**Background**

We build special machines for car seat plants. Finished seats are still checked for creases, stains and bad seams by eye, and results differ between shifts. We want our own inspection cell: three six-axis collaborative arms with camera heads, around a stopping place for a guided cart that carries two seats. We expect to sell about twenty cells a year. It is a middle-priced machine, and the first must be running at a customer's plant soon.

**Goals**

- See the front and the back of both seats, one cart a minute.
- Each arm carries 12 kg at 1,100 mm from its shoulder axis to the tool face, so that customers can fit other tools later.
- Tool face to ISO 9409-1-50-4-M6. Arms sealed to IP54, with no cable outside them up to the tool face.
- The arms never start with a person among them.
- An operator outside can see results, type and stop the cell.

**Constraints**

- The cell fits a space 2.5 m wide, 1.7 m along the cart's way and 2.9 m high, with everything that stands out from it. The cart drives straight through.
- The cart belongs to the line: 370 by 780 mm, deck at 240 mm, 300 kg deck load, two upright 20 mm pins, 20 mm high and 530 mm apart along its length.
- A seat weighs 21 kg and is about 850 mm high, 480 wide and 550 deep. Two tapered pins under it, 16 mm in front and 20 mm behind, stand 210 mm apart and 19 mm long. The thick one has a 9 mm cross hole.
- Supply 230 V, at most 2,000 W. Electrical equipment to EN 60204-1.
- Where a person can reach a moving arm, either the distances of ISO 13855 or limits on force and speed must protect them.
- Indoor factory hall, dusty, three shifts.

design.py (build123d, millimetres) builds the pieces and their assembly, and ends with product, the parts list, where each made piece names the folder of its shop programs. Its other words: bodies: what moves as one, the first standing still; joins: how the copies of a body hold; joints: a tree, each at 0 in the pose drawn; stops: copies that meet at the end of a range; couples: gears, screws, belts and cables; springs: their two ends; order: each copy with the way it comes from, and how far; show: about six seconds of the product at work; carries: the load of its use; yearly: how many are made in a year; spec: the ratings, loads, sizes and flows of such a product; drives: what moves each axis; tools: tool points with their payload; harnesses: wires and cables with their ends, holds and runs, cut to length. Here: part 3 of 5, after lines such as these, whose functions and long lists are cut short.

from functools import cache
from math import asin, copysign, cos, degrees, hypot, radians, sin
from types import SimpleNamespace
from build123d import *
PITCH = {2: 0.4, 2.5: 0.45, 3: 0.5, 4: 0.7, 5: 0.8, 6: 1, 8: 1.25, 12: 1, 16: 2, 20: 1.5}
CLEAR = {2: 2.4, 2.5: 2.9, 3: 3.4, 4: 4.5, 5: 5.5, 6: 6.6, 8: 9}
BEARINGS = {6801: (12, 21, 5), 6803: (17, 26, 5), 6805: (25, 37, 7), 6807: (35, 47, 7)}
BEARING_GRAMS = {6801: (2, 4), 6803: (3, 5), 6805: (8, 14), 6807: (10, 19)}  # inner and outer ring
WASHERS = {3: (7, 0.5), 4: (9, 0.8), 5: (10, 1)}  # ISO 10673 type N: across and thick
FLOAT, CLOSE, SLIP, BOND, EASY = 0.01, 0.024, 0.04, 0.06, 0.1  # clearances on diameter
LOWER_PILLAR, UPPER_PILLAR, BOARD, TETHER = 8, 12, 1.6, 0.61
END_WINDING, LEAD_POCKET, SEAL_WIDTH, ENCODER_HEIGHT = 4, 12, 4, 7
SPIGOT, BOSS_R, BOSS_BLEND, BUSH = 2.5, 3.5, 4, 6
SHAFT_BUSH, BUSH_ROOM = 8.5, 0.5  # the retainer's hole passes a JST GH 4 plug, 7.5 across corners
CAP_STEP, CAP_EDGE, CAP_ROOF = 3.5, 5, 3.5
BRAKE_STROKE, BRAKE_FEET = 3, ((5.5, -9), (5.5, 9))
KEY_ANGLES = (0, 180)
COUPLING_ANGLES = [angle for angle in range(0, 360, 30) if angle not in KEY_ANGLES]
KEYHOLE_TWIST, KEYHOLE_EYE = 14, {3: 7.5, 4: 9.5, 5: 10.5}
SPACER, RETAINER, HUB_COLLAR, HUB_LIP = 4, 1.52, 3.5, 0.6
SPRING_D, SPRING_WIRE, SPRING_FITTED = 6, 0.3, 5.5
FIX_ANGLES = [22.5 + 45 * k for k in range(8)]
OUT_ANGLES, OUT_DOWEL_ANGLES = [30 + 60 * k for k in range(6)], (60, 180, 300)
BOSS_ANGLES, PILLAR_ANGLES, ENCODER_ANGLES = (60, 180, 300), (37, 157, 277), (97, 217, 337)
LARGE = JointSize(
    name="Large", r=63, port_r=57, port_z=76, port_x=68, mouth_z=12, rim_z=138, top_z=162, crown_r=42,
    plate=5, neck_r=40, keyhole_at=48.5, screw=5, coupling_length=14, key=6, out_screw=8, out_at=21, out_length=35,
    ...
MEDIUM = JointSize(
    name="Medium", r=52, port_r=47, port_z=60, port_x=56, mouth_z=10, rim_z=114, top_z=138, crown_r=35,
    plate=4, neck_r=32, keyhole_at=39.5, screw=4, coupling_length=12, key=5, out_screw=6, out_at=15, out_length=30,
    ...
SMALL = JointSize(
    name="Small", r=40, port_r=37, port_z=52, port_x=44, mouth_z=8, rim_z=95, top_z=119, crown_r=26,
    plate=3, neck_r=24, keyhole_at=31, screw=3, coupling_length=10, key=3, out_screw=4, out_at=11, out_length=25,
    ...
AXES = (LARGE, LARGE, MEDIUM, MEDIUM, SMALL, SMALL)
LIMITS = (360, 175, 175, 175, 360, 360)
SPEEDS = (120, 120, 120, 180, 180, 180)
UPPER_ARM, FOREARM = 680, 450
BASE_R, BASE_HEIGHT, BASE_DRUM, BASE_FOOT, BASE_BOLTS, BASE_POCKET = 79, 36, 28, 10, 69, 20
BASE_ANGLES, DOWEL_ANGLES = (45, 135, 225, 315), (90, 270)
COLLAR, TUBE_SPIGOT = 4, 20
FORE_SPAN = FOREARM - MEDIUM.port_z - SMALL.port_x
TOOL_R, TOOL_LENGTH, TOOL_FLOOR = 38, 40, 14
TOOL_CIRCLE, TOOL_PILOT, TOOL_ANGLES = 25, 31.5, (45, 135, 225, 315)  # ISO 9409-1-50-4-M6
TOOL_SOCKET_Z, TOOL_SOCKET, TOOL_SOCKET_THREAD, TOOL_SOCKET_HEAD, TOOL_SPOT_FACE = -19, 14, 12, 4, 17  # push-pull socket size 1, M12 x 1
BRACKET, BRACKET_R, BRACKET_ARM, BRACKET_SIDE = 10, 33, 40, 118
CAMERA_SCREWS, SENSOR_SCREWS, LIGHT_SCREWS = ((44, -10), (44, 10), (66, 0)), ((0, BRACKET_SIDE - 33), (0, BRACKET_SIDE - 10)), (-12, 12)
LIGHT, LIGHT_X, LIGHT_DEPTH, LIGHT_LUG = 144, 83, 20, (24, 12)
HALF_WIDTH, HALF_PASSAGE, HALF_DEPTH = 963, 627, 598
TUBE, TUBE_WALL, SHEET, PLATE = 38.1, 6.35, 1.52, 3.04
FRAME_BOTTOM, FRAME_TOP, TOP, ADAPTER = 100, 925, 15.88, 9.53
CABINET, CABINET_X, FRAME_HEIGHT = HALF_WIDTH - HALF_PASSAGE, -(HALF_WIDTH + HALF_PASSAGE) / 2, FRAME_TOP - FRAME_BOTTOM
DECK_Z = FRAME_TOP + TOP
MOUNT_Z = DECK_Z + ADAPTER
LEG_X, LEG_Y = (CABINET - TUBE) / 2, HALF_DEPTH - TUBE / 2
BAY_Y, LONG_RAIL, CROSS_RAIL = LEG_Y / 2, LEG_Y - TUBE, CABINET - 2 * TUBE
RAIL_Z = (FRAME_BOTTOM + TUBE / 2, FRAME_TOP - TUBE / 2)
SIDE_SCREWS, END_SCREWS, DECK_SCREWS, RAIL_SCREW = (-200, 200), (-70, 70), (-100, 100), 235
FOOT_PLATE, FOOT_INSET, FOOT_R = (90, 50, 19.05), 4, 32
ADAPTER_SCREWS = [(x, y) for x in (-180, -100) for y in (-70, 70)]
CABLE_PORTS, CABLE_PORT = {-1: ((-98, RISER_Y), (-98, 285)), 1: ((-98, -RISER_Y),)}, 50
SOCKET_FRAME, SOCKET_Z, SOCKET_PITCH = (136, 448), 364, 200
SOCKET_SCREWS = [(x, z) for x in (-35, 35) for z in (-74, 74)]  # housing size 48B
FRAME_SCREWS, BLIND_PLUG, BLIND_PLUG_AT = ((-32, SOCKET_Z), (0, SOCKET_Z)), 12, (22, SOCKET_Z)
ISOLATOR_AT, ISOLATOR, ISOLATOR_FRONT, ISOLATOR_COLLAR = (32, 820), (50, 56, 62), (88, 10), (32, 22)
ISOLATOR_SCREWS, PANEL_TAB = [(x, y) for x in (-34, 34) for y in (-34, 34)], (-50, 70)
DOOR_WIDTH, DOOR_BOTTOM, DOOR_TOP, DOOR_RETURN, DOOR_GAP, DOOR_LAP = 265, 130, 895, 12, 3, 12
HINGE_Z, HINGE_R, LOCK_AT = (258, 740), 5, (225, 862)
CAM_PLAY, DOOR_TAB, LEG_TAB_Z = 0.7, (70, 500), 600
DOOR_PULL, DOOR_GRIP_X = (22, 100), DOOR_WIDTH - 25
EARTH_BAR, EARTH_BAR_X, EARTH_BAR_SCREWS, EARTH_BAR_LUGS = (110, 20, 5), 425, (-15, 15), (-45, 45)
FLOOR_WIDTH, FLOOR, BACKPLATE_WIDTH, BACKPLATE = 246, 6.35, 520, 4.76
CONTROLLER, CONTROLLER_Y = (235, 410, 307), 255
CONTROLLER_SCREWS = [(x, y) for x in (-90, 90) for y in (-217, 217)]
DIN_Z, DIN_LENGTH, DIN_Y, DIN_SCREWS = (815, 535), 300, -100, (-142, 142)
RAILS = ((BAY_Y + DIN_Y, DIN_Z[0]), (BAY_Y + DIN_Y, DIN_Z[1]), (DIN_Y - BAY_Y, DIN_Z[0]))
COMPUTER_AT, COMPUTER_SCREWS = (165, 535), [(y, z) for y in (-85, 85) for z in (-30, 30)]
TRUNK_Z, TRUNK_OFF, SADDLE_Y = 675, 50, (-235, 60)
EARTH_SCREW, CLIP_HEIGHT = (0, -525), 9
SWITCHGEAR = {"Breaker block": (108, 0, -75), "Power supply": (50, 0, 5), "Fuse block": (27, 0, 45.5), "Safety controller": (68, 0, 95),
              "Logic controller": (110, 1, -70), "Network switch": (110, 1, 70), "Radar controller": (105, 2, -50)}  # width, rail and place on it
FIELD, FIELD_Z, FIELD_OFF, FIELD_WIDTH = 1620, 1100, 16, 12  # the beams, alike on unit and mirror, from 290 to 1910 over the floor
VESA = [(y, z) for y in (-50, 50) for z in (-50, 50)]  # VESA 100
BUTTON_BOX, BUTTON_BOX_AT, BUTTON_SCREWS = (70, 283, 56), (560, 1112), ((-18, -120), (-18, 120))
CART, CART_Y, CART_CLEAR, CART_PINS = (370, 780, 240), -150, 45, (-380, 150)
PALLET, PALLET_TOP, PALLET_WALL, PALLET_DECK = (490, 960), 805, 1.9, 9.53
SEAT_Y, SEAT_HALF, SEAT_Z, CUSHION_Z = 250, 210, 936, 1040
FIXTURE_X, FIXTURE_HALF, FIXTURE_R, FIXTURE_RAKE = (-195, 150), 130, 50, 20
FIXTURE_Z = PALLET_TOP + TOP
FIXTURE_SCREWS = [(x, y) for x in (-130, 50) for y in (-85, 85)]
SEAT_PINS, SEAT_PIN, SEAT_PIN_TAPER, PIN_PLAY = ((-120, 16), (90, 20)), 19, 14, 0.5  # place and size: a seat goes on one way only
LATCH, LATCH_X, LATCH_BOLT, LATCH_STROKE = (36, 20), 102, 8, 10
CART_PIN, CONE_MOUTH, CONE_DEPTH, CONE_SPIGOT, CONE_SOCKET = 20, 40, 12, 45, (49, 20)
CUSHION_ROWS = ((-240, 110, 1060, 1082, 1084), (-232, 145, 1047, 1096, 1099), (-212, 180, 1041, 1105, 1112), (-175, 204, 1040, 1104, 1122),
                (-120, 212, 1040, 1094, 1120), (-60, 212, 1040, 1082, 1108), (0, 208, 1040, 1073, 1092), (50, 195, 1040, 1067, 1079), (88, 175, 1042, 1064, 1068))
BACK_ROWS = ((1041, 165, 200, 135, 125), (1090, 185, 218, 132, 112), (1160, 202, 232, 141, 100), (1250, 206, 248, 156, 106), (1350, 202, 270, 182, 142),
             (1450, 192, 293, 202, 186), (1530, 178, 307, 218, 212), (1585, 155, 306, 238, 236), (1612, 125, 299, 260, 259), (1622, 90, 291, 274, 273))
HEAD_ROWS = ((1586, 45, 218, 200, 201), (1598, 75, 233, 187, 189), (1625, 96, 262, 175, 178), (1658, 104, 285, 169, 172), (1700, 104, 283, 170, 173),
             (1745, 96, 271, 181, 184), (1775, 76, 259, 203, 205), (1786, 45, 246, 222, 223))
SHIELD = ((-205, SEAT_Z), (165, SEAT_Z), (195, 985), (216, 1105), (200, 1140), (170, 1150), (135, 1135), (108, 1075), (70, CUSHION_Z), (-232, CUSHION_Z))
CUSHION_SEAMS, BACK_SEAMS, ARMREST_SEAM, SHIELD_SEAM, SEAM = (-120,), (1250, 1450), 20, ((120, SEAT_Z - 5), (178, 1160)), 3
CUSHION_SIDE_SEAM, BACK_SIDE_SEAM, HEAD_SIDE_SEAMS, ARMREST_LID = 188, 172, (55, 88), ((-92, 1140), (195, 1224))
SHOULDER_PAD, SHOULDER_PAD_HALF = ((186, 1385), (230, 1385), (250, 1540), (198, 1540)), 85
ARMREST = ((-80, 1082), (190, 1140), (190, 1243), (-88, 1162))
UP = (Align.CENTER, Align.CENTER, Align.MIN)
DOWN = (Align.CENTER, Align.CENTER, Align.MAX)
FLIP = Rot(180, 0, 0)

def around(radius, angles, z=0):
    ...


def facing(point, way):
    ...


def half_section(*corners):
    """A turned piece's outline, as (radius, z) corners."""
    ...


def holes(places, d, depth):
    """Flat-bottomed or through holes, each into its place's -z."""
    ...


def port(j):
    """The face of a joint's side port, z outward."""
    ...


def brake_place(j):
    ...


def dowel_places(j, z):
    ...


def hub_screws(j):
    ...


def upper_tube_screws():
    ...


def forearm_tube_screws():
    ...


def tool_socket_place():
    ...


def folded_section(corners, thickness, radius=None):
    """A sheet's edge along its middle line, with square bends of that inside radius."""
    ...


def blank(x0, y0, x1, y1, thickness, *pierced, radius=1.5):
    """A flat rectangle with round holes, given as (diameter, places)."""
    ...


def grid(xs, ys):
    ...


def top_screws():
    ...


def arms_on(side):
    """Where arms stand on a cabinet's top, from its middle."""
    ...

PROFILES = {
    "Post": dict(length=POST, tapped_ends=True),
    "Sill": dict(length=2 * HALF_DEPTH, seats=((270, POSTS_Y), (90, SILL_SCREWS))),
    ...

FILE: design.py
def pallet_wall_line():
    x, y = PALLET[0] / 2 - PALLET_WALL / 2, PALLET[1] / 2 - PALLET_WALL / 2
    return [(-x, y - PALLET_WALL / 2), (-x, -y), (PALLET[0] / 2, -y)]


@cache
def make_pallet_wall():
    with BuildPart() as part:
        extrude(folded_section(pallet_wall_line(), PALLET_WALL), (PALLET_TOP - PALLET_DECK - CART[2] - PLATE) / 2, both=True)
    return part.part


def fixture_taps():
    return [(x, y + side * SEAT_Y) for side in (-1, 1) for x, y in FIXTURE_SCREWS]


@cache
def make_pallet_deck():
    return blank(-PALLET[0] / 2, -PALLET[1] / 2, PALLET[0] / 2, PALLET[1] / 2, PALLET_DECK, (8, fixture_taps()))


@cache
def make_pallet_floor():
    return blank(-PALLET[0] / 2, -PALLET[1] / 2, PALLET[0] / 2, PALLET[1] / 2, PLATE, (CONE_SPIGOT, grid([0], CART_PINS)))


@cache
def make_cone_socket():
    """Leads a pin of the cart home from 10 aside"""
    bore, spigot, rim, height = (CART_PIN + PIN_PLAY) / 2, CONE_SPIGOT / 2 - EASY, CONE_SOCKET[0] / 2, CONE_SOCKET[1]
    with BuildPart() as part:
        revolve(half_section((CONE_MOUTH / 2, 0), (spigot, 0), (spigot, PLATE), (rim, PLATE), (rim, height), (bore, height), (bore, CONE_DEPTH)))
    return part.part


def fixture_plate(rear, thickness, *pierced):
    with BuildPart() as part:
        with BuildSketch() as outline:
            with Locations((FIXTURE_X[0], 0)):
                Rectangle(rear - FIXTURE_X[0], 2 * FIXTURE_HALF, align=(Align.MIN, Align.CENTER))
            fillet(outline.vertices().group_by(Axis.X)[0], FIXTURE_R)
            for d, places in pierced:
                with Locations(*places):
                    Circle(d / 2, mode=Mode.SUBTRACT)
        extrude(amount=thickness)
    return part.part


@cache
def make_fixture_riser():
    return fixture_plate(FIXTURE_X[1] - FIXTURE_RAKE, TOP, (CLEAR[8], FIXTURE_SCREWS))

@cache
def make_fixture_foot():
    return fixture_plate(FIXTURE_X[1] - FIXTURE_RAKE, PLATE, (CLEAR[8], FIXTURE_SCREWS))


@cache
def make_fixture_top():
    """The seat's thick pin goes into a round hole and its thin one into a slot; the holes for the screws take neither."""
    (front, thin), (rear, thick) = SEAT_PINS
    with BuildPart() as part:
        add(fixture_plate(FIXTURE_X[1], PLATE, (15, FIXTURE_SCREWS), (thick + PIN_PLAY, [(rear, 0)])))
        with BuildSketch():
            with Locations((front, 0)):
                SlotCenterToCenter(6, thin + PIN_PLAY)
        extrude(amount=PLATE, mode=Mode.SUBTRACT)
    return part.part


@cache
def make_latch_body():
    """z runs from the bolt's end toward its lever"""
    length, square = LATCH
    with BuildPart() as part:
        Box(square, square, length, align=UP)
        holes([Pos(0, 0, length)], LATCH_BOLT + EASY, length)
        holes([Pos(0, 0, 10 + LATCH_STROKE)], 14, 4 + LATCH_STROKE)
    return part.part


@cache
def make_latch_bolt():
    r, tail = LATCH_BOLT / 2, LATCH[0] + 9
    with BuildPart() as part:
        revolve(half_section((0, -LATCH_STROKE), (r - 1, -LATCH_STROKE), (r, 1 - LATCH_STROKE), (r, 6), (6.8, 6), (6.8, 10), (r, 10), (r, tail), (0, tail)))
        with Locations(facing((0, 0, tail - 4), (1, 0, 0))):
            Cylinder(3, 37, align=UP)
    return part.part


def latch_place():
    return Pos(LATCH_X, 0, SEAT_Z - PLATE - LATCH[1] / 2) * Rot(0, 90, 0)


def fixture_skirt_line():
    x, y = FIXTURE_X[0] + PLATE / 2, FIXTURE_HALF - PLATE / 2
    return [(FIXTURE_X[1], -y), (x, -y), (x, y), (FIXTURE_X[1], y)]


@cache
def make_fixture_skirt():
    half, rear = (SEAT_Z - FIXTURE_Z) / 2 - PLATE, FIXTURE_X[1]
    with BuildPart() as part:
        extrude(folded_section(fixture_skirt_line(), PLATE, FIXTURE_R - PLATE), half, both=True)
        with BuildSketch(Plane.XZ):
            Polygon((rear - FIXTURE_RAKE, -half), (rear, -half), (rear, half), align=None)
        extrude(amount=FIXTURE_HALF, both=True, mode=Mode.SUBTRACT)
    return part.part


# ---------------------------------------------------------------- the seats under inspection
def upholstery_section(plane, half, flat, hollow, crest):
    depth = crest - flat
    side = [(0.5 * half, flat), (0.88 * half, flat + 0.06 * depth), (half, flat + 0.4 * depth), (0.96 * half, flat + 0.82 * depth),
            (0.8 * half, crest), (0.52 * half, hollow + 0.25 * (crest - hollow))]
    with BuildSketch(plane) as section:
        with BuildLine():
            points = [(0, flat), *side, (0, hollow), *[(-u, v) for u, v in reversed(side)]]
            add(Edge.make_spline([Vector(p) for p in points], periodic=True, parameters=list(range(len(points) + 1))))
        make_face()
    return section.sketch


def level(z):
    return Plane((0, 0, z), x_dir=(0, -1, 0), z_dir=(0, 0, 1))


def upright_sections(rows):
    return [upholstery_section(level(z), *row) for z, *row in rows]


def seam(plane, half, flat, hollow, crest):
    """A sewn seam draws the cover in all round this section."""
    inward = SEAM if crest > flat else -SEAM
    inner, outer = (upholstery_section(plane, half - k * SEAM, flat + k * inward, hollow - k * inward, crest - k * inward) for k in (1, -2))
    extrude(outer - inner, SEAM / 2, both=True, mode=Mode.SUBTRACT)


def side_seams(rows, plane_at, *offsets):
    """Seams that run the length of a cover, so far to either side of its middle."""
    with BuildPart(mode=Mode.PRIVATE) as padding:
        inward = SEAM if rows[0][4] > rows[0][2] else -SEAM
        loft([upholstery_section(plane_at(place), half - SEAM, flat + inward, hollow - inward, crest - inward) for place, half, flat, hollow, crest in rows])
    box = padding.part.bounding_box()
    with BuildPart(mode=Mode.PRIVATE) as grooves:
        with Locations(*[box.center() + (0, side * y, 0) for side in (-1, 1) for y in offsets]):
            Box(box.size.X + 20, SEAM, box.size.Z + 20)
        add(padding.part, mode=Mode.SUBTRACT)
    return grooves.part


def shield_outline():
    with BuildSketch(Plane.XZ) as outline:
        Polygon(*SHIELD, align=None)
        fillet([v for v in outline.vertices() if v.X > 0], 28)
    return outline.sketch


@cache
def make_seat_base():
    with BuildPart() as part:
        extrude(shield_outline(), SEAT_HALF + 8, both=True)
        fillet([e for e in part.edges() if e.center().X < -200 and abs(e.center().Y) > SEAT_HALF], 70)
        with Locations((0, 0, CUSHION_Z)):
            Box(600, 2 * SEAT_HALF - 36, 200, align=UP, mode=Mode.SUBTRACT)
        side = Plane.XZ.offset(SEAT_HALF + 8)
        with BuildSketch(side):
            with Locations((-65, 990)):
                RectangleRounded(180, 70, 24)
        extrude(amount=-6, mode=Mode.SUBTRACT)
        with BuildSketch(side.offset(-6)):
            with Locations((-20, 992)):
                Circle(24)
            with Locations((-96, 978)):
                SlotOverall(52, 18)
            with Locations((-60, 1004)):
                SlotOverall(34, 13, rotation=65)
        extrude(amount=14)
        with BuildSketch(side):
            with BuildLine(mode=Mode.PRIVATE):
                parting = Line(*SHIELD_SEAM)
            SlotArc(parting, SEAM)
        extrude(amount=-SEAM, mode=Mode.SUBTRACT)
        for x, d in SEAT_PINS:
            with Locations((x, 0, SEAT_Z - SEAT_PIN)):
                Cylinder(d / 2, SEAT_PIN, align=UP)
                Cone(3, d / 2, SEAT_PIN_TAPER, align=DOWN)
        holes([latch_place()], LATCH_BOLT + 1, 24)
    return part.part


@cache
def make_seat_cushion():
    with BuildPart() as part:
        loft([upholstery_section(Plane.YZ.offset(x), *row) for x, *row in CUSHION_ROWS])
        for x, *row in CUSHION_ROWS:
            if x in CUSHION_SEAMS:
                seam(Plane.YZ.offset(x), *row)
        add(side_seams(CUSHION_ROWS, Plane.YZ.offset, CUSHION_SIDE_SEAM), mode=Mode.SUBTRACT)
    return part.part


@cache
def make_seat_back():
    with BuildPart() as part:
        loft(upright_sections(BACK_ROWS))
        for z, *row in BACK_ROWS:
            if z in BACK_SEAMS:
                seam(level(z), *row)
        add(side_seams(BACK_ROWS, level, BACK_SIDE_SEAM), mode=Mode.SUBTRACT)
        with BuildPart() as pad:
            with BuildSketch(Plane.XZ):
                Polygon(*SHOULDER_PAD, align=None)
            extrude(amount=SHOULDER_PAD_HALF, both=True)
            fillet(pad.edges(), 10)
        for side in (-1, 1):
            extrude(Pos(0, side * (SEAT_HALF - 18)) * shield_outline(), 40, dir=(0, side, 0), mode=Mode.SUBTRACT)
    return part.part


@cache
def make_headrest():
    with BuildPart() as part:
        loft(upright_sections(HEAD_ROWS))
        add(side_seams(HEAD_ROWS, level, *HEAD_SIDE_SEAMS), mode=Mode.SUBTRACT)
        with Locations((255, -45, 1606), (255, 45, 1606)):
            Cylinder(6, 50, align=UP)
    return part.part


@cache
def make_armrest():
    with BuildPart() as part:
        with BuildSketch(Plane.XZ.offset(-SEAT_HALF)) as outline:
            Polygon(*ARMREST, align=None)
            fillet(outline.vertices(), 22)
        extrude(amount=-50)
        fillet(part.faces().filter_by(Axis.Y).edges(), 12)
        with Locations(Pos(ARMREST_SEAM, SEAT_HALF, 1150) * Rot(0, -12, 0)):
            Box(SEAM, 2 * SEAM, 120, mode=Mode.SUBTRACT)
        with BuildSketch(Plane.XZ.offset(-SEAT_HALF)):
            with BuildLine(mode=Mode.PRIVATE):
                lid = Line(*ARMREST_LID)
            SlotArc(lid, SEAM)
        extrude(amount=-SEAM, mode=Mode.SUBTRACT)
    return part.part


# ---------------------------------------------------------------- the parts list, filled as the pieces are placed
PIECES, PLACES, BODIES = {}, {}, {"frame": []}
JOINS, JOINTS, DRIVES, COUPLES, STOPS, SPRINGS, TOOLS, HARNESSES, ORDER = [], [], [], [], [], [], [], [], []
RED, WHITE, SILVER = "#a3262c paint", "#eef3f8 paint", "aluminium"


def point(at, *local):
    return [round(v, 3) for v in (at * Pos(*local)).position]


def way(at, x=0, y=0, z=1):
    return [round(v, 6) for v in (at * Pos(x, y, z)).position - at.position]


def made(piece, material, finish, **more):
    PIECES[piece] = {"folder": piece.lower().replace(" ", "_"), "material": material, "finish": finish, **more}


def bought(piece, name, material, finish, grams, **more):
    PIECES[piece] = {"bought": name, "material": material, "finish": finish, "grams": grams, **more}


def threads(places, d, depth, male=False):
    return [{"male": male, "d": d, "pitch": PITCH[d], "from": point(at), "to": point(at, 0, 0, -depth)} for at in places]


def latest(piece):
    return f"{piece}-{len(PLACES[piece])}"


def put(piece, at, body="frame"):
    PLACES.setdefault(piece, []).append(at)
    copy = latest(piece)
    BODIES.setdefault(body, []).append(copy)
    return copy


def step(copies, toward, travel=60, **more):
    return {"put": [copies] if isinstance(copies, str) else list(copies), "from": list(toward), "travel": travel, **more}


def screws(standard, d, length, places, body="frame"):
    """Places screws that all point one way, and gives the step that drives them."""
    piece = f"{dict(ISO4762='Cap', ISO7380='Button', ISO10642='Sunk', ISO4026='Set')[standard]} screw M{d}x{length}"
    PIECES[piece] = {"bought": f"{standard} M{d}x{length}"}
    return step([put(piece, at, body) for at in places], way(places[0]), length + 2)


def group(name, steps):
    return {"group": name, "steps": steps}


def join(how, first, *others):
    JOINS.extend([first, other, how] for other in others)


# ---------------------------------------------------------------- the arms
def list_joint_pieces(j):
    n, g = j.name, j.grams
    made(f"{n} housing", "aluminium A356", RED, inside=SILVER)  # the foundry treats them to T6
    made(f"{n} cap", "aluminium 6061-T6", SILVER)
    made(f"{n} cap gasket", "rubber NBR", "black rubber")
    made(f"{n} output flange", "aluminium 7075-T6", SILVER)
    made(f"{n} tube flange", "aluminium 7075-T6", SILVER)
    made(f"{n} output shaft", "steel C45", "steel")
    made(f"{n} rotor shaft", "steel C45", "steel")
    made(f"{n} seal plate", "aluminium 6061-T6", SILVER)
    made(f"{n} brake star", "steel C45", "steel")
    made(f"{n} driver board", "FR4", "green plastic")
    made(f"{n} flexible plate", "stainless spring steel 301", "stainless steel")
    made(f"{n} cable retainer", "aluminium 5052-H32", SILVER)
    made(f"{n} sliding ring", "PTFE", "white plastic", flexible=True)
    made(f"{n} band", "rubber NBR", "dark grey rubber")
    reducer = f"strain wave reducer size {j.gear}, {j.ratio}:1, {j.gear_kind}, flange, dowel holes and D-bore to order"
    bought(f"{n} circular spline", reducer, "steel", "blackened steel", g["spline"])
    bought(f"{n} flexspline", reducer, "steel", "steel", g["cup"])
    bought(f"{n} wave generator", reducer, "steel", "steel", g["wave"])
    roller = f"crossed roller bearing {2 * j.seat_r} mm for size {j.gear}, {j.roller} mm rollers, {j.tilt} N m tilting moment, sealed, rings to order"
    bought(f"{n} roller outer ring", roller, "steel", "steel", g["outer"])
    bought(f"{n} roller inner ring", roller, "steel", "steel", g["inner"])
    bought(f"{n} output dowel", f"hardened dowel pin ISO 8734 {j.dowel} m6 x {j.dowel_length}", "steel", "steel", round(0.0061 * j.dowel ** 2 * j.dowel_length, 1))
    motor = f"frameless servo motor {j.stator_d} mm, 48 V, {j.motor_nm} N m at {j.motor_amps} A, {j.motor_rpm} rpm"
    bought(f"{n} stator", motor, "steel", "copper", g["stator"])
    bought(f"{n} rotor", motor, "steel", "blackened steel", g["rotor"])
    bought(f"{n} lip seal", f"lip seal G {j.shaft_d}x{j.seal_d}x{SEAL_WIDTH} NBR", "rubber NBR", "black rubber", round(j.seal_d / 10))
    bought(f"{n} cable bush", f"slit strain relief bush {j.channel_d} mm", "rubber NBR", "black rubber", 1)
    bought(f"{n} shaft bush", f"slit strain relief bush {SHAFT_BUSH} mm with a collar", "rubber NBR", "black rubber", 0.5)
    # the star slips on this ring, and so takes up the energy of a moving arm
    bought(f"{n} tolerance ring", f"tolerance ring {j.star_seat} x 5, slips at {j.slip} N m", "spring steel", "steel", 1)
    bought(f"{n} coupling key", f"parallel key DIN 6885 AB {j.key} x {j.key} x {j.key_length:g}", "steel", "steel", round(0.0075 * j.key ** 2 * j.key_length, 1))
    bought(f"Hexagon screw M{j.screw}x{j.coupling_length}", f"hexagon screw M{j.screw} x {j.coupling_length} with captive washer, ISO 10644, 10.9", "steel", "zinc steel",
           round(0.033 * j.screw ** 3, 1), threads=threads([Pos()], j.screw, j.coupling_length - WASHERS[j.screw][1], male=True))
    bought(f"{n} encoder ring", f"incremental encoder ring, magnetic, {2 * j.ring_r} mm, 2 mm poles on its face, on a steel hub", "ferrite", "black plastic", round(j.ring_r ** 2 / 36))
    encoder = f"absolute encoder, hollow shaft, {2 * j.encoder_r} mm, 20 bit, with battery-free turn counter, 3.3 V"
    bought(f"{n} absolute encoder", encoder, "plastic", "black plastic", j.encoder_r, threads=threads(around(j.encoder_r - 2.5, ENCODER_ANGLES, j.tether_z), 2, 5))
    bought(f"{n} encoder hub", encoder, "aluminium", SILVER, 4, threads=threads(hub_screws(j), 2.5, 3))


def list_arm_pieces():
    for j in (LARGE, MEDIUM, SMALL):
        list_joint_pieces(j)
    # sealed and greased for life: the front bearing also shuts the reducer's grease off from the gap between the two shafts
    for number, (bore, outside, width) in BEARINGS.items():
        for ring, grams in zip(("inner", "outer"), BEARING_GRAMS[number]):
            bought(f"Bearing {number} {ring}", f"ball bearing 61{number % 1000}-2RS {bore}x{outside}x{width}", "steel", "steel", grams)
    for length in (LOWER_PILLAR, UPPER_PILLAR):
        bought(f"Pillar M3x{length}", f"hexagon pillar M3 x {length}, male and female", "brass", "brass", 2,
               threads=threads([Pos()], 3, 6, male=True) + threads([Pos(0, 0, length)], 3, 6.5))
    bought("Spacer", f"spacer sleeve 3.2 x 6 x {SPACER}", "brass", "brass", 0.7)
    solenoid = "pull solenoid 12 V 2 W with locking pin and its spring 0.3 x 6, free length 11"
    bought("Brake solenoid", solenoid, "steel", "blue plastic", 14)
    bought("Brake pin", solenoid, "steel", "steel", 2)
    bought("Brake spring", solenoid, "spring steel", "steel", 0.1)
    for piece in ("Base", "Upper tube", "Forearm tube", "Tool flange"):
        made(piece, "aluminium 6061-T6", SILVER)
    made("Camera bracket", "aluminium 6061-T6", "black anodised aluminium")
    PIECES["Dowel"] = {"bought": "ISO2338 6x14"}
    bought("Base socket", "M23 panel socket, 6 poles, M20x1.5, with potted leads", "brass", "chrome", 45, threads=threads([FLIP], 20, 9, male=True))
    bought("Tool socket", "sealed push-pull panel socket, size 1, 6 poles, 125 V 5 A, M12x1, with potted leads", "brass", "chrome", 12,
           threads=threads([Pos()], TOOL_SOCKET_THREAD, TOOL_SOCKET, male=True))
    bought("Camera", "smart colour camera 12 MP with 12 mm C-mount lens, 10BASE-T1S, 48 V 19 W on a push-pull socket, with its 24 V outputs for light and sensor",
           "aluminium", "black paint", 150, threads=threads([Pos(*at, -BRACKET) for at in CAMERA_SCREWS], 3, 7.5))
    bought("Flat light", "flat LED light 144 x 144 with camera hole, 24 V 12 W, strobed", "aluminium", "#d9dcf0 paint", 520)
    bought("Distance sensor", "laser distance sensor 24 V 1 W", "aluminium", "dark grey paint", 60, threads=threads([Pos(*at, -BRACKET) for at in SENSOR_SCREWS], 3, 7.5))


def bearing(number, at, inner_body, outer_body):
    return put(f"Bearing {number} inner", at, inner_body), put(f"Bearing {number} outer", at, outer_body)


def coupling_screws(j, face, body):
    places = [face * Rot(0, 0, a) * Pos(j.keyhole_at, 0, j.plate) * Rot(0, 0, 30) for a in COUPLING_ANGLES]
    return step([put(f"Hexagon screw M{j.screw}x{j.coupling_length}", at, body) for at in places], way(face), j.coupling_length + 2)


def couple(name, j, face, side, flange, body):
    """The steps that bring a group onto a keyhole coupling from that side of it, twist it home, key it and cover it.
    The two keys bear the peak torque of their own size without friction, at 126 MPa or less.
    The small ones at the wrist also carry J4's 155 N m, for which they have still to be worked out."""
    # M5, M4 and M3 take 6, 3 and 1.3 N m, under 60% of what would strip even an untreated casting's thread.
    # The screws stand two turns out for the twist, and are tightened with an open torque spanner through the groove before ring and band go on
    seats, slide = [face * Rot(0, 0, angle) for angle in KEY_ANGLES], BASE_R - j.key_at if body == "frame" else j.key_length + 5
    keys = [put(f"{j.name} coupling key", at, body) for at in seats]
    join("glue", flange, *keys)  # a medium-strength retaining compound takes up their play
    ring, rubber = put(f"{j.name} sliding ring", face, body), put(f"{j.name} band", face, body)
    join("press", rubber, flange, ring)
    return [step(f"@{name}", way(face, z=side), 25, turn={"at": point(face), "axis": way(face), "angle": -side * KEYHOLE_TWIST}),
            *[step(key, way(at, 1, 0, 0), j.key_length + 2) if j is MEDIUM else {"put": [key], "path": [way(at, slide, 0, 0), way(at, 0, 2 * j.r, 0)]}
              for key, at in zip(keys, seats)],
            {"put": [ring], "in_place": "opened"}, {"put": [rubber], "in_place": "opened"}]


def build_joint(name, j, at, output, fixed, moving, axis, angle, number):
    """One joint: its housing at 'at' on the body fixed, its output flange at 'output' on the body moving."""
    n, spinning, pin_body = j.name, f"{name} rotor", f"{name} brake"
    up, down = way(at), way(at, z=-1)
    shell, coil, plate, seal, spline, outer, encoder = (put(f"{n} {piece}", at, fixed) for piece in (
        "housing", "stator", "seal plate", "lip seal", "circular spline", "roller outer ring", "absolute encoder"))
    flange, shaft, cup, inner = (put(f"{n} {piece}", output, moving) for piece in ("output flange", "output shaft", "flexspline", "roller inner ring"))
    dowels = [put(f"{n} output dowel", output * place, moving) for place in dowel_places(j, j.dowel_z)]
    hub = put(f"{n} encoder hub", at, moving)
    spindle, magnets, wave, star, clutch, scale_ring = (put(f"{n} {piece}", at, spinning) for piece in (
        "rotor shaft", "rotor", "wave generator", "brake star", "tolerance ring", "encoder ring"))
    rear = bearing(j.rear_bearing, at * Pos(0, 0, j.web_z), spinning, fixed)
    front = bearing(j.front_bearing, at * Pos(0, 0, j.wave_z), moving, spinning)
    brake = at * brake_place(j)
    solenoid, pin, spring = put("Brake solenoid", brake, fixed), put("Brake pin", brake, pin_body), put("Brake spring", brake * Pos(0, 0, 9.5), fixed)
    board = put(f"{n} driver board", at * Pos(0, 0, j.board_z), fixed)
    tether = put(f"{n} flexible plate", at * Pos(0, 0, j.tether_z), fixed)
    bush = put(f"{n} cable bush", at * Pos(j.channel_at, 0, j.floor_z - BUSH), fixed)
    retainer, top_bush = put(f"{n} cable retainer", at * Pos(0, 0, j.retainer_z), fixed), put(f"{n} shaft bush", at * Pos(0, 0, j.shaft_bush_z), fixed)

    def ring_of(radius, angles, z, turn=Pos(), on=at):
        return [on * place * turn for place in around(radius, angles, z)]

    join("glue", shell, coil, rear[1])  # retaining compound for 150 C: a press fit would let go in the warm aluminium
    join("glue", spindle, magnets, wave, scale_ring)
    join("press", spindle, rear[0], front[1])
    join("press", clutch, star, spindle)  # pushed on with 50 to 210 N, which the rotor's bearings bear
    join("press", shell, bush)
    join("press", retainer, top_bush)
    join("press", plate, seal)
    # Three dowels take the peak torque from cup to flange without friction: 220 MPa in shear, and 260 MPa or less on their holes.
    # They are pressed into the flange; retaining compound takes up their play in ring and cup.
    join("press", flange, *dowels)
    for driver in (inner, cup):
        join("glue", driver, *dowels)
    # Socket screws are 12.9 and coupling screws 10.9, all with thread locker. The clamped faces of cup, spline and roller bearing get
    # anaerobic flange compound, which keeps the grease in and adds to their grip.
    steps = [
        {"put": [shell]}, step(coil, down, j.web_z),
        group(f"{name} rotor set", [{"put": [spindle]}, step(magnets, down), step(rear, up), step(front, down)]), step(f"@{name} rotor set", down, j.rim_z),
        group(f"{name} seal set", [{"put": [plate]}, step(seal, down)]), step(f"@{name} seal set", down, j.web_z),
        step(wave, down, j.web_z), step(spline, down, j.web_z), step(shaft, down, j.top_z), step(cup, down, j.web_z), step([outer, inner], down, j.web_z),
        {**screws("ISO4762", j.screw, j.fix_length, ring_of(j.fix_at, FIX_ANGLES, j.fix_seat_z, FLIP), fixed), "travel": j.web_z},
        group(f"{name} flange set", [{"put": [flange]}, step(dowels, up)]), step(f"@{name} flange set", down),
        {**screws("ISO4762", j.out_screw, j.out_length, ring_of(j.out_at, OUT_ANGLES, j.out_seat_z, FLIP, output), moving), "travel": 60},
        group(f"{name} star set", [{"put": [star]}, step(clutch, up)]), step(f"@{name} star set", up),
        step(scale_ring, up), step([solenoid, pin, spring], up),
        {**screws("ISO4762", 2.5, 6, [brake * Pos(*foot, 2) for foot in BRAKE_FEET], fixed), "travel": 40},
        step([put(f"Pillar M3x{LOWER_PILLAR}", place, fixed) for place in ring_of(j.pillar_at, PILLAR_ANGLES, j.floor_z)], up), step(board, up),
        step([put(f"Pillar M3x{UPPER_PILLAR}", place, fixed) for place in ring_of(j.pillar_at, PILLAR_ANGLES, j.board_z + BOARD)], up),
        step([encoder, hub], up), *[screws("ISO4026", 2.5, 3, [at * place], moving) for place in hub_screws(j)], step(tether, up),
        screws("ISO4762", 2, 4, ring_of(j.encoder_r - 2.5, ENCODER_ANGLES, j.tether_z + TETHER), fixed),
        step([put("Spacer", place, fixed) for place in ring_of(j.pillar_at, PILLAR_ANGLES, j.tether_z + TETHER)], up), step(retainer, up),
        screws("ISO7380", 3, 12, ring_of(j.pillar_at, PILLAR_ANGLES, j.retainer_z + RETAINER), fixed),
        coupling_screws(j, at * port(j), fixed)]

    limit = LIMITS[number]
    on, moves = (moving, fixed) if number < 2 else (fixed, moving)
    JOINTS.append({"name": name, "type": "hinge", "on": on, "moves": moves, "at": point(at, 0, 0, (j.mouth_z + j.cup_z) / 2), "axis": way(at, z=axis),
                   "range": [-limit - angle, limit - angle]})
    JOINTS.append({"name": spinning, "type": "hinge", "on": fixed, "moves": spinning, "at": point(at, 0, 0, j.web_z + 2), "axis": way(at, z=axis)})
    JOINTS.append({"name": pin_body, "type": "slide", "on": fixed, "moves": pin_body, "at": point(brake, 0, 0, 18), "axis": down, "range": [0, BRAKE_STROKE]})
    COUPLES.append({"follows": spinning, "drive": name, "ratio": j.ratio if number < 2 else -j.ratio, "between": [wave, cup], "unit": True})
    # the controller limits each joint to the tilt that a bearing of its size takes
    DRIVES.append({"joint": name, "by": [coil, magnets], "rated": j.rated, "peak": min(j.peak, j.tilt), "speed": SPEEDS[number], "brake": True})
    # the brake pin is no axis: its solenoid only pulls it clear of the star wheel, against 0.25 to 0.55 N of spring
    DRIVES.append({"joint": pin_body, "by": [solenoid, pin], "rated": 0.8, "peak": 2, "speed": 100})
    STOPS.extend({"joint": pin_body, "at": end, "between": [pin, solenoid]} for end in (0, BRAKE_STROKE))
    SPRINGS.append({"copy": spring, "from": [fixed, point(brake, 0, 0, 9.5 + SPRING_FITTED)], "to": [pin_body, point(brake, 0, 0, 9.5)]})

    gasket, lid = put(f"{n} cap gasket", at * Pos(0, 0, j.rim_z), fixed), put(f"{n} cap", at, fixed)
    # once the links are threaded, each slit bush is opened round its wires and pressed home from the cap's end
    closing = [step(bush, up, 45), step(top_bush, up, 20),
               step(gasket, up, 25), step(lid, up, 28), screws("ISO10642", 3, 30, ring_of(j.boss_at, BOSS_ANGLES, j.top_z - CAP_STEP), fixed)]
    return SimpleNamespace(name=name, size=j, at=at, group=group(name, steps), closing=closing, board=board, stator=coil, solenoid=solenoid,
                           encoder=encoder, tether=tether, bush=bush, top_bush=top_bush, output=(flange, moving))


def build_tube_flange(j, face, tube, places, length, body):
    """A keyhole flange, bonded into a tube's end and screwed."""
    flange = put(f"{j.name} tube flange", face, body)
    join("glue", tube, flange)
    return [step(flange, way(face, z=-1)), *[screws("ISO10642", 4, length, [at], body) for at in places]]


def build_arm(arm, spot, q):
    base = Pos(*spot, MOUNT_Z)
    foot = base * Pos(0, 0, BASE_HEIGHT)
    j1 = foot * Rot(0, 0, q[0])
    j2 = j1 * port(LARGE) * Rot(0, 0, 180 - q[1])
    j3 = j2 * Pos(UPPER_ARM, 0, LARGE.port_z - MEDIUM.port_z) * Rot(0, 0, 180)
    elbow = j3 * Rot(0, 0, 180 - q[2])
    j4 = elbow * port(MEDIUM).inverse()
    forearm = j4 * Rot(0, 0, q[3])
    j5 = forearm * Pos(0, 0, -FORE_SPAN) * port(SMALL).inverse()
    wrist = j5 * Rot(0, 0, 180 + q[4])
    j6 = wrist * port(SMALL).inverse()
    hand = j6 * Rot(0, 0, q[5])
    head = hand * Pos(0, 0, -TOOL_LENGTH)
    links = ["frame"] + [f"{arm} {link}" for link in ("shoulder", "upper arm", "elbow", "forearm", "wrist", "hand")]
    joints = [build_joint(f"{arm} J{k + 1}", AXES[k], at, output, *((links[k + 1], links[k]) if k < 2 else (links[k], links[k + 1])), axis, q[k], k)
              for k, (at, output, axis) in enumerate(((j1, foot, 1), (j2, j1 * port(LARGE), -1), (j3, elbow, -1), (j4, forearm, 1), (j5, wrist, 1), (j6, hand, 1)))]

    plinth, inlet = put("Base", base), put("Base socket", base * Pos(0, 0, 2))
    dowels = [put("Dowel", base * at) for at in around(BASE_BOLTS, DOWEL_ANGLES, -7)]
    join("press", plinth, *dowels)
    upper = j2 * port(LARGE) * Pos(0, 0, LARGE.mouth_z + COLLAR)
    upper_tube, fore_tube = put("Upper tube", upper, links[2]), put("Forearm tube", forearm, links[4])
    root_screws, tip_screws = ([upper * at for at in places] for places in upper_tube_screws())
    tool, outlet = put("Tool flange", hand, links[6]), put("Tool socket", hand * tool_socket_place(), links[6])
    dowel = put("Dowel", head * Pos(0, TOOL_CIRCLE, -7.5), links[6])
    join("press", tool, dowel)
    bracket, camera, light, sensor = (put(piece, head, links[6]) for piece in ("Camera bracket", "Camera", "Flat light", "Distance sensor"))
    TOOLS.append({"on": tool, "at": point(head), "payload_kg": 12})

    ORDER.extend([
        group(f"{arm} base", [{"put": [plinth]}, step(inlet, (0, 0, -1)), step(dowels, (0, 0, -1)), coupling_screws(LARGE, foot, "frame")]),
        step(f"@{arm} base", (0, 0, 1)), {**screws("ISO4762", 8, 30, [base * at for at in around(BASE_BOLTS, BASE_ANGLES, BASE_FOOT)]), "travel": 70},
        joints[0].group, *couple(joints[0].name, LARGE, foot, 1, *joints[0].output),
        joints[1].group, *couple(joints[1].name, LARGE, j1 * port(LARGE), 1, *joints[1].output),
        group(f"{arm} upper tube", [{"put": [upper_tube]}, *build_tube_flange(LARGE, j2 * port(LARGE), upper_tube, root_screws, 20, links[2]),
                                    *build_tube_flange(MEDIUM, j3 * port(MEDIUM), upper_tube, tip_screws, 12, links[2])]),
        *couple(f"{arm} upper tube", LARGE, j2 * port(LARGE), 1, latest("Large tube flange"), links[2]),
        joints[2].group, *couple(joints[2].name, MEDIUM, j3 * port(MEDIUM), -1, latest("Medium tube flange"), links[2]),
        joints[3].group, *couple(joints[3].name, MEDIUM, elbow, -1, *joints[2].output),
        group(f"{arm} forearm tube", [{"put": [fore_tube]}, coupling_screws(MEDIUM, forearm, links[4]),
                                      *build_tube_flange(SMALL, j5 * port(SMALL), fore_tube, [forearm * at for at in forearm_tube_screws()], 12, links[4])]),
        *couple(f"{arm} forearm tube", MEDIUM, forearm, -1, *joints[3].output),
        joints[4].group, *couple(joints[4].name, SMALL, j5 * port(SMALL), -1, latest("Small tube flange"), links[4]),
        joints[5].group, *couple(joints[5].name, SMALL, wrist, -1, *joints[4].output),
        group(f"{arm} tool flange", [{"put": [tool]}, step(outlet, way(hand * tool_socket_place())), step(dowel, way(head, z=-1)),
                                     coupling_screws(SMALL, hand, links[6])]),
        *couple(f"{arm} tool flange", SMALL, hand, -1, *joints[5].output),
        group(f"{arm} camera head", [
            {"put": [bracket]}, step([camera, sensor], way(head, z=-1)),
            screws("ISO4762", 3, 16, [head * Pos(at) for at in CAMERA_SCREWS + SENSOR_SCREWS], links[6]), step(light, way(head, 1, 0, 0)),
            {**screws("ISO4762", 4, 20, [head * facing((LIGHT_X + LIGHT_DEPTH - 8, y, -BRACKET / 2), (1, 0, 0)) for y in LIGHT_SCREWS], links[6]), "travel": 40}]),
        step(f"@{arm} camera head", way(head, z=-1), 20),
        screws("ISO4762", 6, 12, [head * at * FLIP for at in around(TOOL_CIRCLE, TOOL_ANGLES, 6 - BRACKET)], links[6]),
        *[closing for joint in joints for closing in joint.closing]])
    return SimpleNamespace(name=arm, joints=joints, base=base, inlet=inlet, outlet=outlet, hand=hand, head=head, camera=camera, light=light, sensor=sensor)


# ---------------------------------------------------------------- the cell
X, Y, Z = Vector(1, 0, 0), Vector(0, 1, 0), Vector(0, 0, 1)


def frame(origin, x, z):
    return Plane(origin, x_dir=x, z_dir=z).location

def list_cell_pieces():
    orange = "#e9a93a paint"
    for piece in ("Leg", "Corner leg", "Long rail", "Door rail", "Cross rail", "Foot plate", "Left top plate", "Right top plate", "Adapter plate",
                  "Pallet deck", "Cone socket"):
        made(piece, "mild steel S235", WHITE)
    for piece in ("End panel", "Socket panel", "Isolator panel", "Socket frame", "Side panel", "Screen mount", "Keyboard tray", "Tray arm", "Pallet wall",
                  "Pallet floor", "Cladding", "Desk cladding", "Fascia", "Tower fascia", "Roof sheet", "Curtain wing", "Mirror wing"):
        made(piece, "steel DC01", WHITE)
    made("Red door", "steel DC01", "#8a4040 paint", folder="door")
    made("Grey door", "steel DC01", "#b4b4b4 paint", folder="door")
    made("Rear door", "steel DC01", "#8a4040 paint")
    made("Handle door", "steel DC01", "#b4b4b4 paint")
    made("Door stiffener", "steel DC01", "#b4b4b4 paint")
    made("Tower bracket", "steel DC01", "#e8c230 paint")
    for piece in ("Fixture foot", "Fixture skirt", "Fixture top"):
        made(piece, "steel DC01", orange)
    made("Fixture riser", "aluminium 6061-T6", WHITE)
    for piece in ("Floor plate", "Backplate"):
        made(piece, "mild steel S235", "zinc steel")
    for piece in PROFILES:
        made(piece, "aluminium 6063-T6", SILVER)
    for d in (8, 16):
        PIECES[f"Nut M{d}"] = {"bought": f"ISO4032 M{d}"}
    bought("Levelling foot", "levelling foot M16 x 70, 64 mm pad, 10 kN", "steel", "zinc steel", 620, threads=threads([Pos(0, 0, 125)], 16, 68, male=True))
    bought("Slot nut", "slot nut M5 for slot 8, with spring clip", "steel", "zinc steel", 9, threads=threads([Pos(0, 0, -1)], 5, 7.5))
    bought("Slot connector", "inner corner connector for slot 8, with two set screws", "steel", "zinc steel", 36)
    bought("Gusset", "cast corner bracket 40 x 40", "aluminium", SILVER, 50)
    bought("Foot gusset", "cast corner bracket 45 x 80", "aluminium", SILVER, 90)
    for piece in ("Hinge pin half", "Hinge eye half"):
        bought(piece, "weld-on hinge 60 mm with a stop at 110 degrees", "mild steel S235", "steel", 30)
    for piece in ("Lock barrel", "Lock cam"):
        bought(piece, "clip-in quarter-turn cam lock, 20 mm, with detent", "zinc", "chrome", 60)
    bought("Door handle", "bow handle 80 mm", "plastic", "black plastic", 30, threads=threads([Pos(0, y) * FLIP for y in (-40, 40)], 5, 11))
    bought("Door pull", "clip-in flush pull 22 x 100", "plastic", "black plastic", 12)
    for piece, material, grams in (("Latch body", "mild steel S235", 85), ("Latch bolt", "stainless steel", 32)):
        bought(piece, "weld-on spring latch 20 x 20, 8 mm bolt, with rest position", material, "steel", grams)
    for kind, socket, grams in (("Socket", "heavy-duty bulkhead socket, size 48B, coded for mains, finger-proof contacts, 500 V 35 A", 280),
                                ("Data", "heavy-duty bulkhead socket, size 48B, coded for data, modular insert with RJ45 coupler Cat6 and signal contacts, 50 V", 190)):
        bought(f"{kind} housing", socket, "aluminium", WHITE, 620, threads=threads([Pos(at) * FLIP for at in SOCKET_SCREWS], 5, 8))
        bought(f"{kind} insert", socket, "plastic", "black plastic", grams)
    bought("Blind plug", f"push-in blind plug {BLIND_PLUG} mm", "rubber", "light grey rubber", 1)
    isolator = "rotary main switch for panel mounting, two poles, 230 V 25 A load-break, padlockable, with shrouded terminals and earth terminal"
    bought("Isolator", isolator, "plastic", "#e8c230 plastic", 240, threads=threads([Pos(at) * FLIP for at in ISOLATOR_SCREWS], 4, ISOLATOR_FRONT[1]))
    bought("Isolator handle", isolator, "plastic", "red plastic", 25)
    bought("Arm controller", "arm controller 230 V 500 W in, peaks capped at 550 W, 48 V 9 A out with electronic fuse, brake chopper, 1 s ride-through, "
           "two-channel inputs for emergency and protective stop, safe speed and zone limits",
           "steel", "dark grey paint", 15000)
    bought("Vision computer", "fanless vision computer 24 V 60 W", "aluminium", "black paint", 2600)
    bought("Mounting rail", "top-hat rail TH 35 x 7.5 x 300", "steel", "zinc steel", 110)
    for piece, name, grams in (("Breaker block", "four circuit breakers 230 V 6 A with feed and earth terminals", 600),
                               ("Power supply", "power supply 230 V to 24 V 180 W", 450), ("Fuse block", "fuse block 24 V, four ways: 1.6 A, 1 A, 1 A and 4 A", 90),
                               ("Safety controller", "safety controller 24 V, two channels", 350),
                               ("Radar controller", "safety radar control unit 24 V 5 W, PL d, two safe outputs", 250),
                               ("Logic controller", "PLC 24 V, 14 inputs, 10 outputs", 450), ("Network switch", "Ethernet switch 24 V, 8 ports with PoE", 450)):
        bought(piece, f"{name}, rail clip", "plastic", "grey plastic", grams)
    bought("Tie post", "stand-off for cable ties, 50 mm", "plastic", "black plastic", 5)
    bought("Earth stud", "earthing screw M5 x 10 with captive toothed lock washer", "steel", "zinc steel", 4, threads=threads([Pos()], 5, 9.2, male=True))
    bought("Earth bar", "earth bar 20 x 5, tinned, two M5 ways", "brass", "chrome", 90,
           threads=threads([Pos(x, 0, EARTH_BAR[2]) for x in EARTH_BAR_LUGS], 5, EARTH_BAR[2]))
    bought("Earth tab", "weld-on earthing tab 6.3 mm", "mild steel S235", "copper", 1)
    bought("Weld nut", "weld nut M5, DIN 929", "mild steel S235", "steel", 2, threads=threads([Pos(0, 0, 4)], 5, 4))
    bought("Tie mount", "self-adhesive cable tie mount", "plastic", "grey plastic", 3)
    bought("Cable clip", "cable tie clip for slot 8", "plastic", "grey plastic", 3)
    bought("Deck grommet", "push-in grommet 50 mm", "rubber", "black rubber", 8)
    bought("Wall grommet", "push-in grommet 28 mm", "rubber", "black rubber", 2)
    screen = "touch screen 17 inch, 20 V 20 W over USB-C"
    bought("Screen", screen, "plastic", "light grey plastic", 3000, threads=threads([Pos(at) * FLIP for at in VESA], 4, 9))
    bought("Screen glass", screen, "glass", "#5aa5a5 plastic", 380)
    bought("Keyboard", "USB keyboard", "plastic", "black plastic", 550)
    station = "control station, five buttons and a two-channel emergency stop"
    bought("Button box", station, "plastic", WHITE, 700, threads=threads([Pos(at) * FLIP for at in BUTTON_SCREWS], 5, 11))
    bought("Push button", station, "plastic", "black plastic", 9)
    bought("Stop button", station, "plastic", "red plastic", 25)
    station = "slim control station for 40 mm profiles, one button and a two-channel emergency stop"
    bought("Stop box", station, "plastic", "#e8c230 plastic", 130)
    bought("Inner push button", station, "plastic", "black plastic", 9)
    bought("Inner stop button", station, "plastic", "red plastic", 25)
    bought("Curtain unit", f"safety light curtain, field {FIELD} mm, active unit with side ears, 24 V 6 W", "aluminium", "#f2ee4a paint", 1900)
    bought("Rear curtain unit", f"safety light curtain, field {FIELD} mm, active unit, 24 V 6 W", "aluminium", "#f2ee4a paint", 1750)
    bought("Curtain mirror", f"safety light curtain, field {FIELD} mm, passive mirror unit", "aluminium", WHITE, 1600)
    tower = "signal tower 62 mm, three LED lamps, 24 V 3 W"
    bought("Tower pole", tower, "aluminium", "#e8c230 paint", 50, threads=threads([Pos()], 16, 19, male=True))
    for piece, colour in (("Green lamp", "#7fe83a"), ("Yellow lamp", "#fbf84a"), ("Red lamp", "#dc2420")):
        bought(piece, tower, "plastic", f"{colour} plastic", 70)
    bought("Tower lid", tower, "plastic", "black plastic", 15)
    bought("Code reader", "fixed code reader with swivel optics, PoE, 4 W", "aluminium", WHITE, 140)
    bought("Pallet sensor", "photoelectric distance switch with swivel optics, 2 m, 24 V 1 W", "plastic", WHITE, 45)
    bought("Radar sensor", "safety radar sensor 24 GHz, PL d, field 110 x 30 degrees to 4 m, 12 V 1.2 W", "plastic", "dark grey plastic", 420)
    cart = "guided cart, 300 kg deck load, with its own drive and battery"
    bought("Cart", cart, "steel", "#f0f0f0 paint", 70000, prop=True)
    bought("Cart wheel", cart, "plastic", "light grey plastic", 300, prop=True)
    bought("Cart scanner", cart, "plastic", "#20204a plastic", 200, prop=True)
    for piece, material, finish, grams in (("Seat base", "plastic", "#b9b9b9 plastic", 12000), ("Seat cushion", "foam", "#b0b0b0 plastic", 2000),
                                           ("Seat back", "foam", "#fbfbd8 plastic", 5500), ("Headrest", "foam", "#dedede plastic", 700),
                                           ("Armrest", "foam", "#fbfbd8 plastic", 500)):
        bought(piece, "car seat", material, finish, grams, prop=True)


def sheet_screws(at, spots, side, length=10, thickness=SHEET):
    """Button screws through a sheet at 'at', from its upper (1) or lower (-1) face. Their seats are left bare, and earth the sheet."""
    return screws("ISO7380", 5, length, [at * (Pos(*spot, thickness) if side > 0 else Pos(spot) * FLIP) for spot in spots])


def upright_sheet(origin, along, outward, thickness=SHEET):
    """The place of a sheet that stands on a face, with its x along; and which of its sides looks outward."""
    side = round(along.cross(Z).dot(outward))
    return frame(Vector(origin) + outward * thickness * (side < 0), along, outward * side), side


def build_cabinet(side):
    """side -1 is the left one."""
    name = "left" if side < 0 else "right"
    at = Rot(0, 0, 90 + 90 * side) * Pos(CABINET_X, 0)
    inward, back = Vector(way(at, 1, 0, 0)), Vector(way(at, 0, 1, 0))
    legs = {(i, k): put("Corner leg" if i < 0 and k else "Leg", at * Pos(i * LEG_X, k * LEG_Y, FRAME_BOTTOM + FRAME_HEIGHT / 2) * Rot(0, 0, 180 * (k > 0)))
            for i, k in grid((-1, 1), (-1, 0, 1))}
    welding = []
    for k in (-1, 0, 1):
        if k > -1:
            rails = {(i, z): put("Door rail" if i < 0 and side < 0 else "Long rail", at * frame((i * LEG_X, (2 * k - 1) * BAY_Y, z), -X, Y)) for i, z in grid((-1, 1), RAIL_Z)}
            welding.append(step(rails.values(), back))
            for (i, _), rail in rails.items():
                join("weld", rail, legs[i, k - 1], legs[i, k])  # MIG fillets, as all of the frame
        crossing = [put("Cross rail", at * (frame((0, k * LEG_Y, z), Y, X) if k > 0 else frame((0, k * LEG_Y, z), -Y, -X))) for z in RAIL_Z]
        for rail in crossing:
            join("weld", rail, legs[-1, k], legs[1, k])
        welding += [step(legs[-1, k], back), step(crossing, back), step(legs[1, k], back)]
    stands = [at * Pos(i * (LEG_X - FOOT_INSET), k * LEG_Y) * Rot(0, 0, 90 + 90 * i) for i, k in legs]
    soles = [put("Foot plate", stand * Pos(0, 0, FRAME_BOTTOM - FOOT_PLATE[2])) for stand in stands]
    for sole, leg in zip(soles, legs.values()):
        join("weld", sole, leg)
    steps = [*welding, step(soles, -Z)]
    for n, stand in enumerate(stands, 1):
        steps += [group(f"{name} foot {n}", [{"put": [put("Levelling foot", stand)]}, step(put("Nut M16", stand * Pos(0, 0, FRAME_BOTTOM - FOOT_PLATE[2] - 14.8)), Z)]),
                  step(f"@{name} foot {n}", -Z)]
    shelf = FRAME_BOTTOM + TUBE
    steps += [step(put("Floor plate", at * Pos(0, 0, shelf)), back, 2 * HALF_DEPTH),
              screws("ISO7380", 6, 16, [at * Pos(*spot, shelf + FLOOR) for spot in grid(DECK_SCREWS, (-LEG_Y, 0, LEG_Y))]),
              step(put("Earth stud", at * Pos(*EARTH_SCREW, shelf + FLOOR + 0.8)), Z, 12)]
    ORDER.extend([group(f"{name} cabinet", steps), step(f"@{name} cabinet", Z)])

    if side < 0:
        for bay in (-1, 1):
            plate, facing_side = upright_sheet((BACK_X, bay * BAY_Y, 0), Y, -X, BACKPLATE)
            ORDER.append({"put": [put("Backplate", plate)], "path": [[0, 0, FRAME_HEIGHT]]})
            for z, past_rail in zip(RAIL_Z, (-TUBE, TUBE)):
                row = sheet_screws(plate, grid(SIDE_SCREWS, [z]), facing_side, thickness=BACKPLATE)
                ORDER.append({"put": row["put"], "path": [[-20, 0, 0], [0, 0, past_rail], [-CABINET, 0, 0]]})
        for row, (middle, z) in enumerate(RAILS):
            rail_at = on_backplate(middle, z)
            rail = put("Mounting rail", rail_at)
            gear = [put(piece, on_backplate(middle + y, z)) for piece, (_, on, y) in SWITCHGEAR.items() if on == row]
            join("clamp", rail, *gear)
            ORDER.extend([group(f"rail {row + 1}", [{"put": [rail]}, *[step(unit, Y, DIN_LENGTH) for unit in gear]]), step(f"@rail {row + 1}", -X, CABINET),
                          screws("ISO7380", 4, 6, [rail_at * Pos(x, 0, 1) for x in DIN_SCREWS])])
        computer = on_backplate(COMPUTER_AT[0] - BAY_Y, COMPUTER_AT[1])
        posts = [on_backplate(bay * BAY_Y + y, TRUNK_Z - 32) for bay, y in grid((-1, 1), SADDLE_Y)]
        ORDER.extend([step([put("Vision computer", computer), *[put("Tie post", post) for post in posts]], -X, CABINET),
                      screws("ISO7380", 4, 6, [computer * Pos(*spot, 2) for spot in COMPUTER_SCREWS] + [post * Pos(0, 0, 2) for post in posts])])
    else:
        mount = put("Tie mount", at * frame((TUBE / 2 - LEG_X, 0, TRUNK_Z + 85), Y, X))
        join("glue", mount, legs[-1, 0])
        ORDER.append(step(mount, inward))
    for bay in (-1, 1) if side < 0 else (-1,):
        box = at * Pos(0, bay * CONTROLLER_Y, shelf + FLOOR)
        ORDER.extend([step(put("Arm controller", box), -inward, CABINET), screws("ISO7380", 5, 8, [box * Pos(*spot, 2) for spot in CONTROLLER_SCREWS])])

    top = put(f"{name.title()} top plate", at * Pos(0, 0, FRAME_TOP))
    grommets = [put("Deck grommet", at * Pos(*spot, DECK_Z)) for spot in CABLE_PORTS[side]]
    join("press", top, *grommets)
    pads = [at * Pos(*spot, DECK_Z) for spot in arms_on(side)]
    ORDER.extend([step(top, Z), screws("ISO10642", 6, 25, [at * Pos(*spot, DECK_Z) for spot in top_screws()]), step(grommets, Z),
                  step([put("Adapter plate", pad) for pad in pads], Z), screws("ISO10642", 6, 20, [pad * Pos(*spot, ADAPTER) for pad in pads for spot in ADAPTER_SCREWS])])


BACK_X = -HALF_PASSAGE - TUBE


def on_backplate(y, z):
    return frame((BACK_X - BACKPLATE, y, z), -Y, -X)


def close_cabinet(side):
    for end in (-1, 1):
        at, face = upright_sheet((-side * CABINET_X, end * HALF_DEPTH, 0), -side * X, end * Y)
        if side < 0 and end < 0:
            mounts = [at * Pos(0, SOCKET_Z + k * SOCKET_PITCH / 2, SHEET + PLATE) * Rot(0, 0, 90 - 90 * k) for k in (1, -1)]
            ORDER.extend([group("socket panel", [
                {"put": [put("Socket panel", at)]}, step(put("Socket frame", at * Pos(0, 0, SHEET)), -Y),
                screws("ISO7380", 4, 6, [at * Pos(spot) * FLIP for spot in FRAME_SCREWS]), step(put("Blind plug", at * Pos(*BLIND_PLUG_AT, SHEET + PLATE)), -Y),
                *[step([put(f"{kind} housing", mount), put(f"{kind} insert", mount)], -Y) for kind, mount in zip(("Socket", "Data"), mounts)],
                screws("ISO7380", 5, 10, [mount * Pos(*spot, -SHEET - PLATE) * FLIP for mount in mounts for spot in SOCKET_SCREWS])]), step("@socket panel", -Y)])
            join("press", "Socket frame-1", "Blind plug-1")
        elif side < 0:
            mount = at * Pos(ISOLATOR_AT) * FLIP
            case, handle = put("Isolator", mount), put("Isolator handle", mount, "isolator")
            JOINTS.append({"name": "isolator", "type": "hinge", "on": "frame", "moves": "isolator", "at": point(mount), "axis": way(mount), "range": [0, 90],
                           "holds_by": [case, handle]})
            sheet, tab = put("Isolator panel", at), put("Earth tab", mount * Pos(*PANEL_TAB, -SHEET) * FLIP)
            join("weld", tab, sheet)  # stud welder, on a spot masked from the powder
            ORDER.extend([group("isolator panel", [{"put": [sheet]}, step(tab, -Y, 20), step([case, handle], Y, 70),
                                                   screws("ISO7380", 4, 10, [mount * Pos(*spot, -SHEET) * FLIP for spot in ISOLATOR_SCREWS])]),
                          {"put": ["@isolator panel"], "path": [[60, 0, 0], [0, 200, 0]]}])
        else:
            ORDER.append(step(put("End panel", at), -side * X, CABINET))
        ORDER.append(sheet_screws(at, grid(END_SCREWS, RAIL_Z), face))
        for x, outward in ((HALF_PASSAGE, -side * X), (HALF_WIDTH, side * X))[:1 + (side > 0)]:
            at, face = upright_sheet((side * x, 0, 0), end * Y, outward)
            ORDER.extend([step(put("Side panel", at), outward), sheet_screws(at, grid([BAY_Y + y for y in SIDE_SCREWS], RAIL_Z), face)])


def hang_doors():
    middle = (DOOR_BOTTOM + DOOR_TOP) / 2
    for n, (piece, bay, hand, leg) in enumerate((("Grey door", -1, 1, "Corner leg-1"), ("Handle door", -1, -1, "Leg-1"),
                                                 ("Red door", 1, 1, "Leg-1"), ("Rear door", 1, -1, "Corner leg-2")), 1):
        body, lock = f"door {n}", f"lock {n}"
        at = frame((-HALF_WIDTH, bay * BAY_Y - hand * (LONG_RAIL / 2 - DOOR_GAP), middle), hand * Y, hand * Z)
        knuckles = [at * Pos(-DOOR_GAP / 2, SHEET + HINGE_R, hand * (z - middle)) for z in HINGE_Z]
        keyhole = at * frame((LOCK_AT[0], SHEET, hand * (LOCK_AT[1] - middle)), hand * Z, Y)
        leaf, barrel, cam = put(piece, at, body), put("Lock barrel", keyhole, body), put("Lock cam", keyhole, lock)
        stiffener, grip = put("Door stiffener", at, body), at * frame((DOOR_GRIP_X, SHEET, 0), X, Y)
        join("weld", leaf, stiffener)  # spot welds, 50 apart
        fitting = [{"put": [leaf]}, step(stiffener, X), step(barrel, -X)]
        if piece == "Rear door":
            fitting.append(step(pull := put("Door pull", grip, body), -X))
            join("clamp", pull, leaf)
        if piece == "Handle door":
            fitting += [step(put("Door handle", grip, body), -X), screws("ISO7380", 5, 10, [grip * Pos(0, y, -SHEET) * FLIP for y in (-40, 40)], body)]
        earths = (at * frame((DOOR_TAB[0], 0, hand * (DOOR_TAB[1] - middle)), Z, -Y), at * frame((-DOOR_GAP, -TUBE / 2 - 6, hand * (LEG_TAB_Z - middle)), Z, X))
        tabs = put("Earth tab", earths[0], body), put("Earth tab", earths[1])
        for tab, steel in zip(tabs, (leaf, leg)):
            join("weld", tab, steel)  # stud welder, on a spot masked from the powder
        ORDER.extend([step(tabs[1], hand * Y, 20), group(body, [*fitting, step(tabs[0], X, 20)]), step(f"@{body}", -X)])
        harness(f"{body} earth", f"@{body}", *(end(tab, "spade 6.3", place * Pos(0, 0, 2)) for tab, place in zip(tabs, earths)), [DOOR_EARTH],
                wires=[["PE", "a.1", "b.1", EARTH_WIRE]])
        for knuckle in knuckles:  # the hinges' halves are welded on before coating, and the door is hung by driving in their pins
            pin, eye = put("Hinge pin half", knuckle), put("Hinge eye half", knuckle, body)
            join("weld", pin, leg)  # TIG
            join("weld", eye, leaf)
            ORDER.append(step([pin, eye], -X))
        join("clamp", barrel, leaf)
        ORDER.append({"put": [cam], "path": [[100, 0, 0], [0, 0, -60], [0, bay * HALF_DEPTH, 0]]})
        JOINTS.append({"name": body, "type": "hinge", "on": "frame", "moves": body, "at": point(knuckles[0]), "axis": way(at), "range": [0, 110],
                       "after": {lock: 90}, "holds_by": "hand"})
        JOINTS.append({"name": lock, "type": "hinge", "on": body, "moves": lock, "at": point(keyhole), "axis": way(keyhole, z=-1), "range": [0, 90], "holds_by": [barrel, cam]})
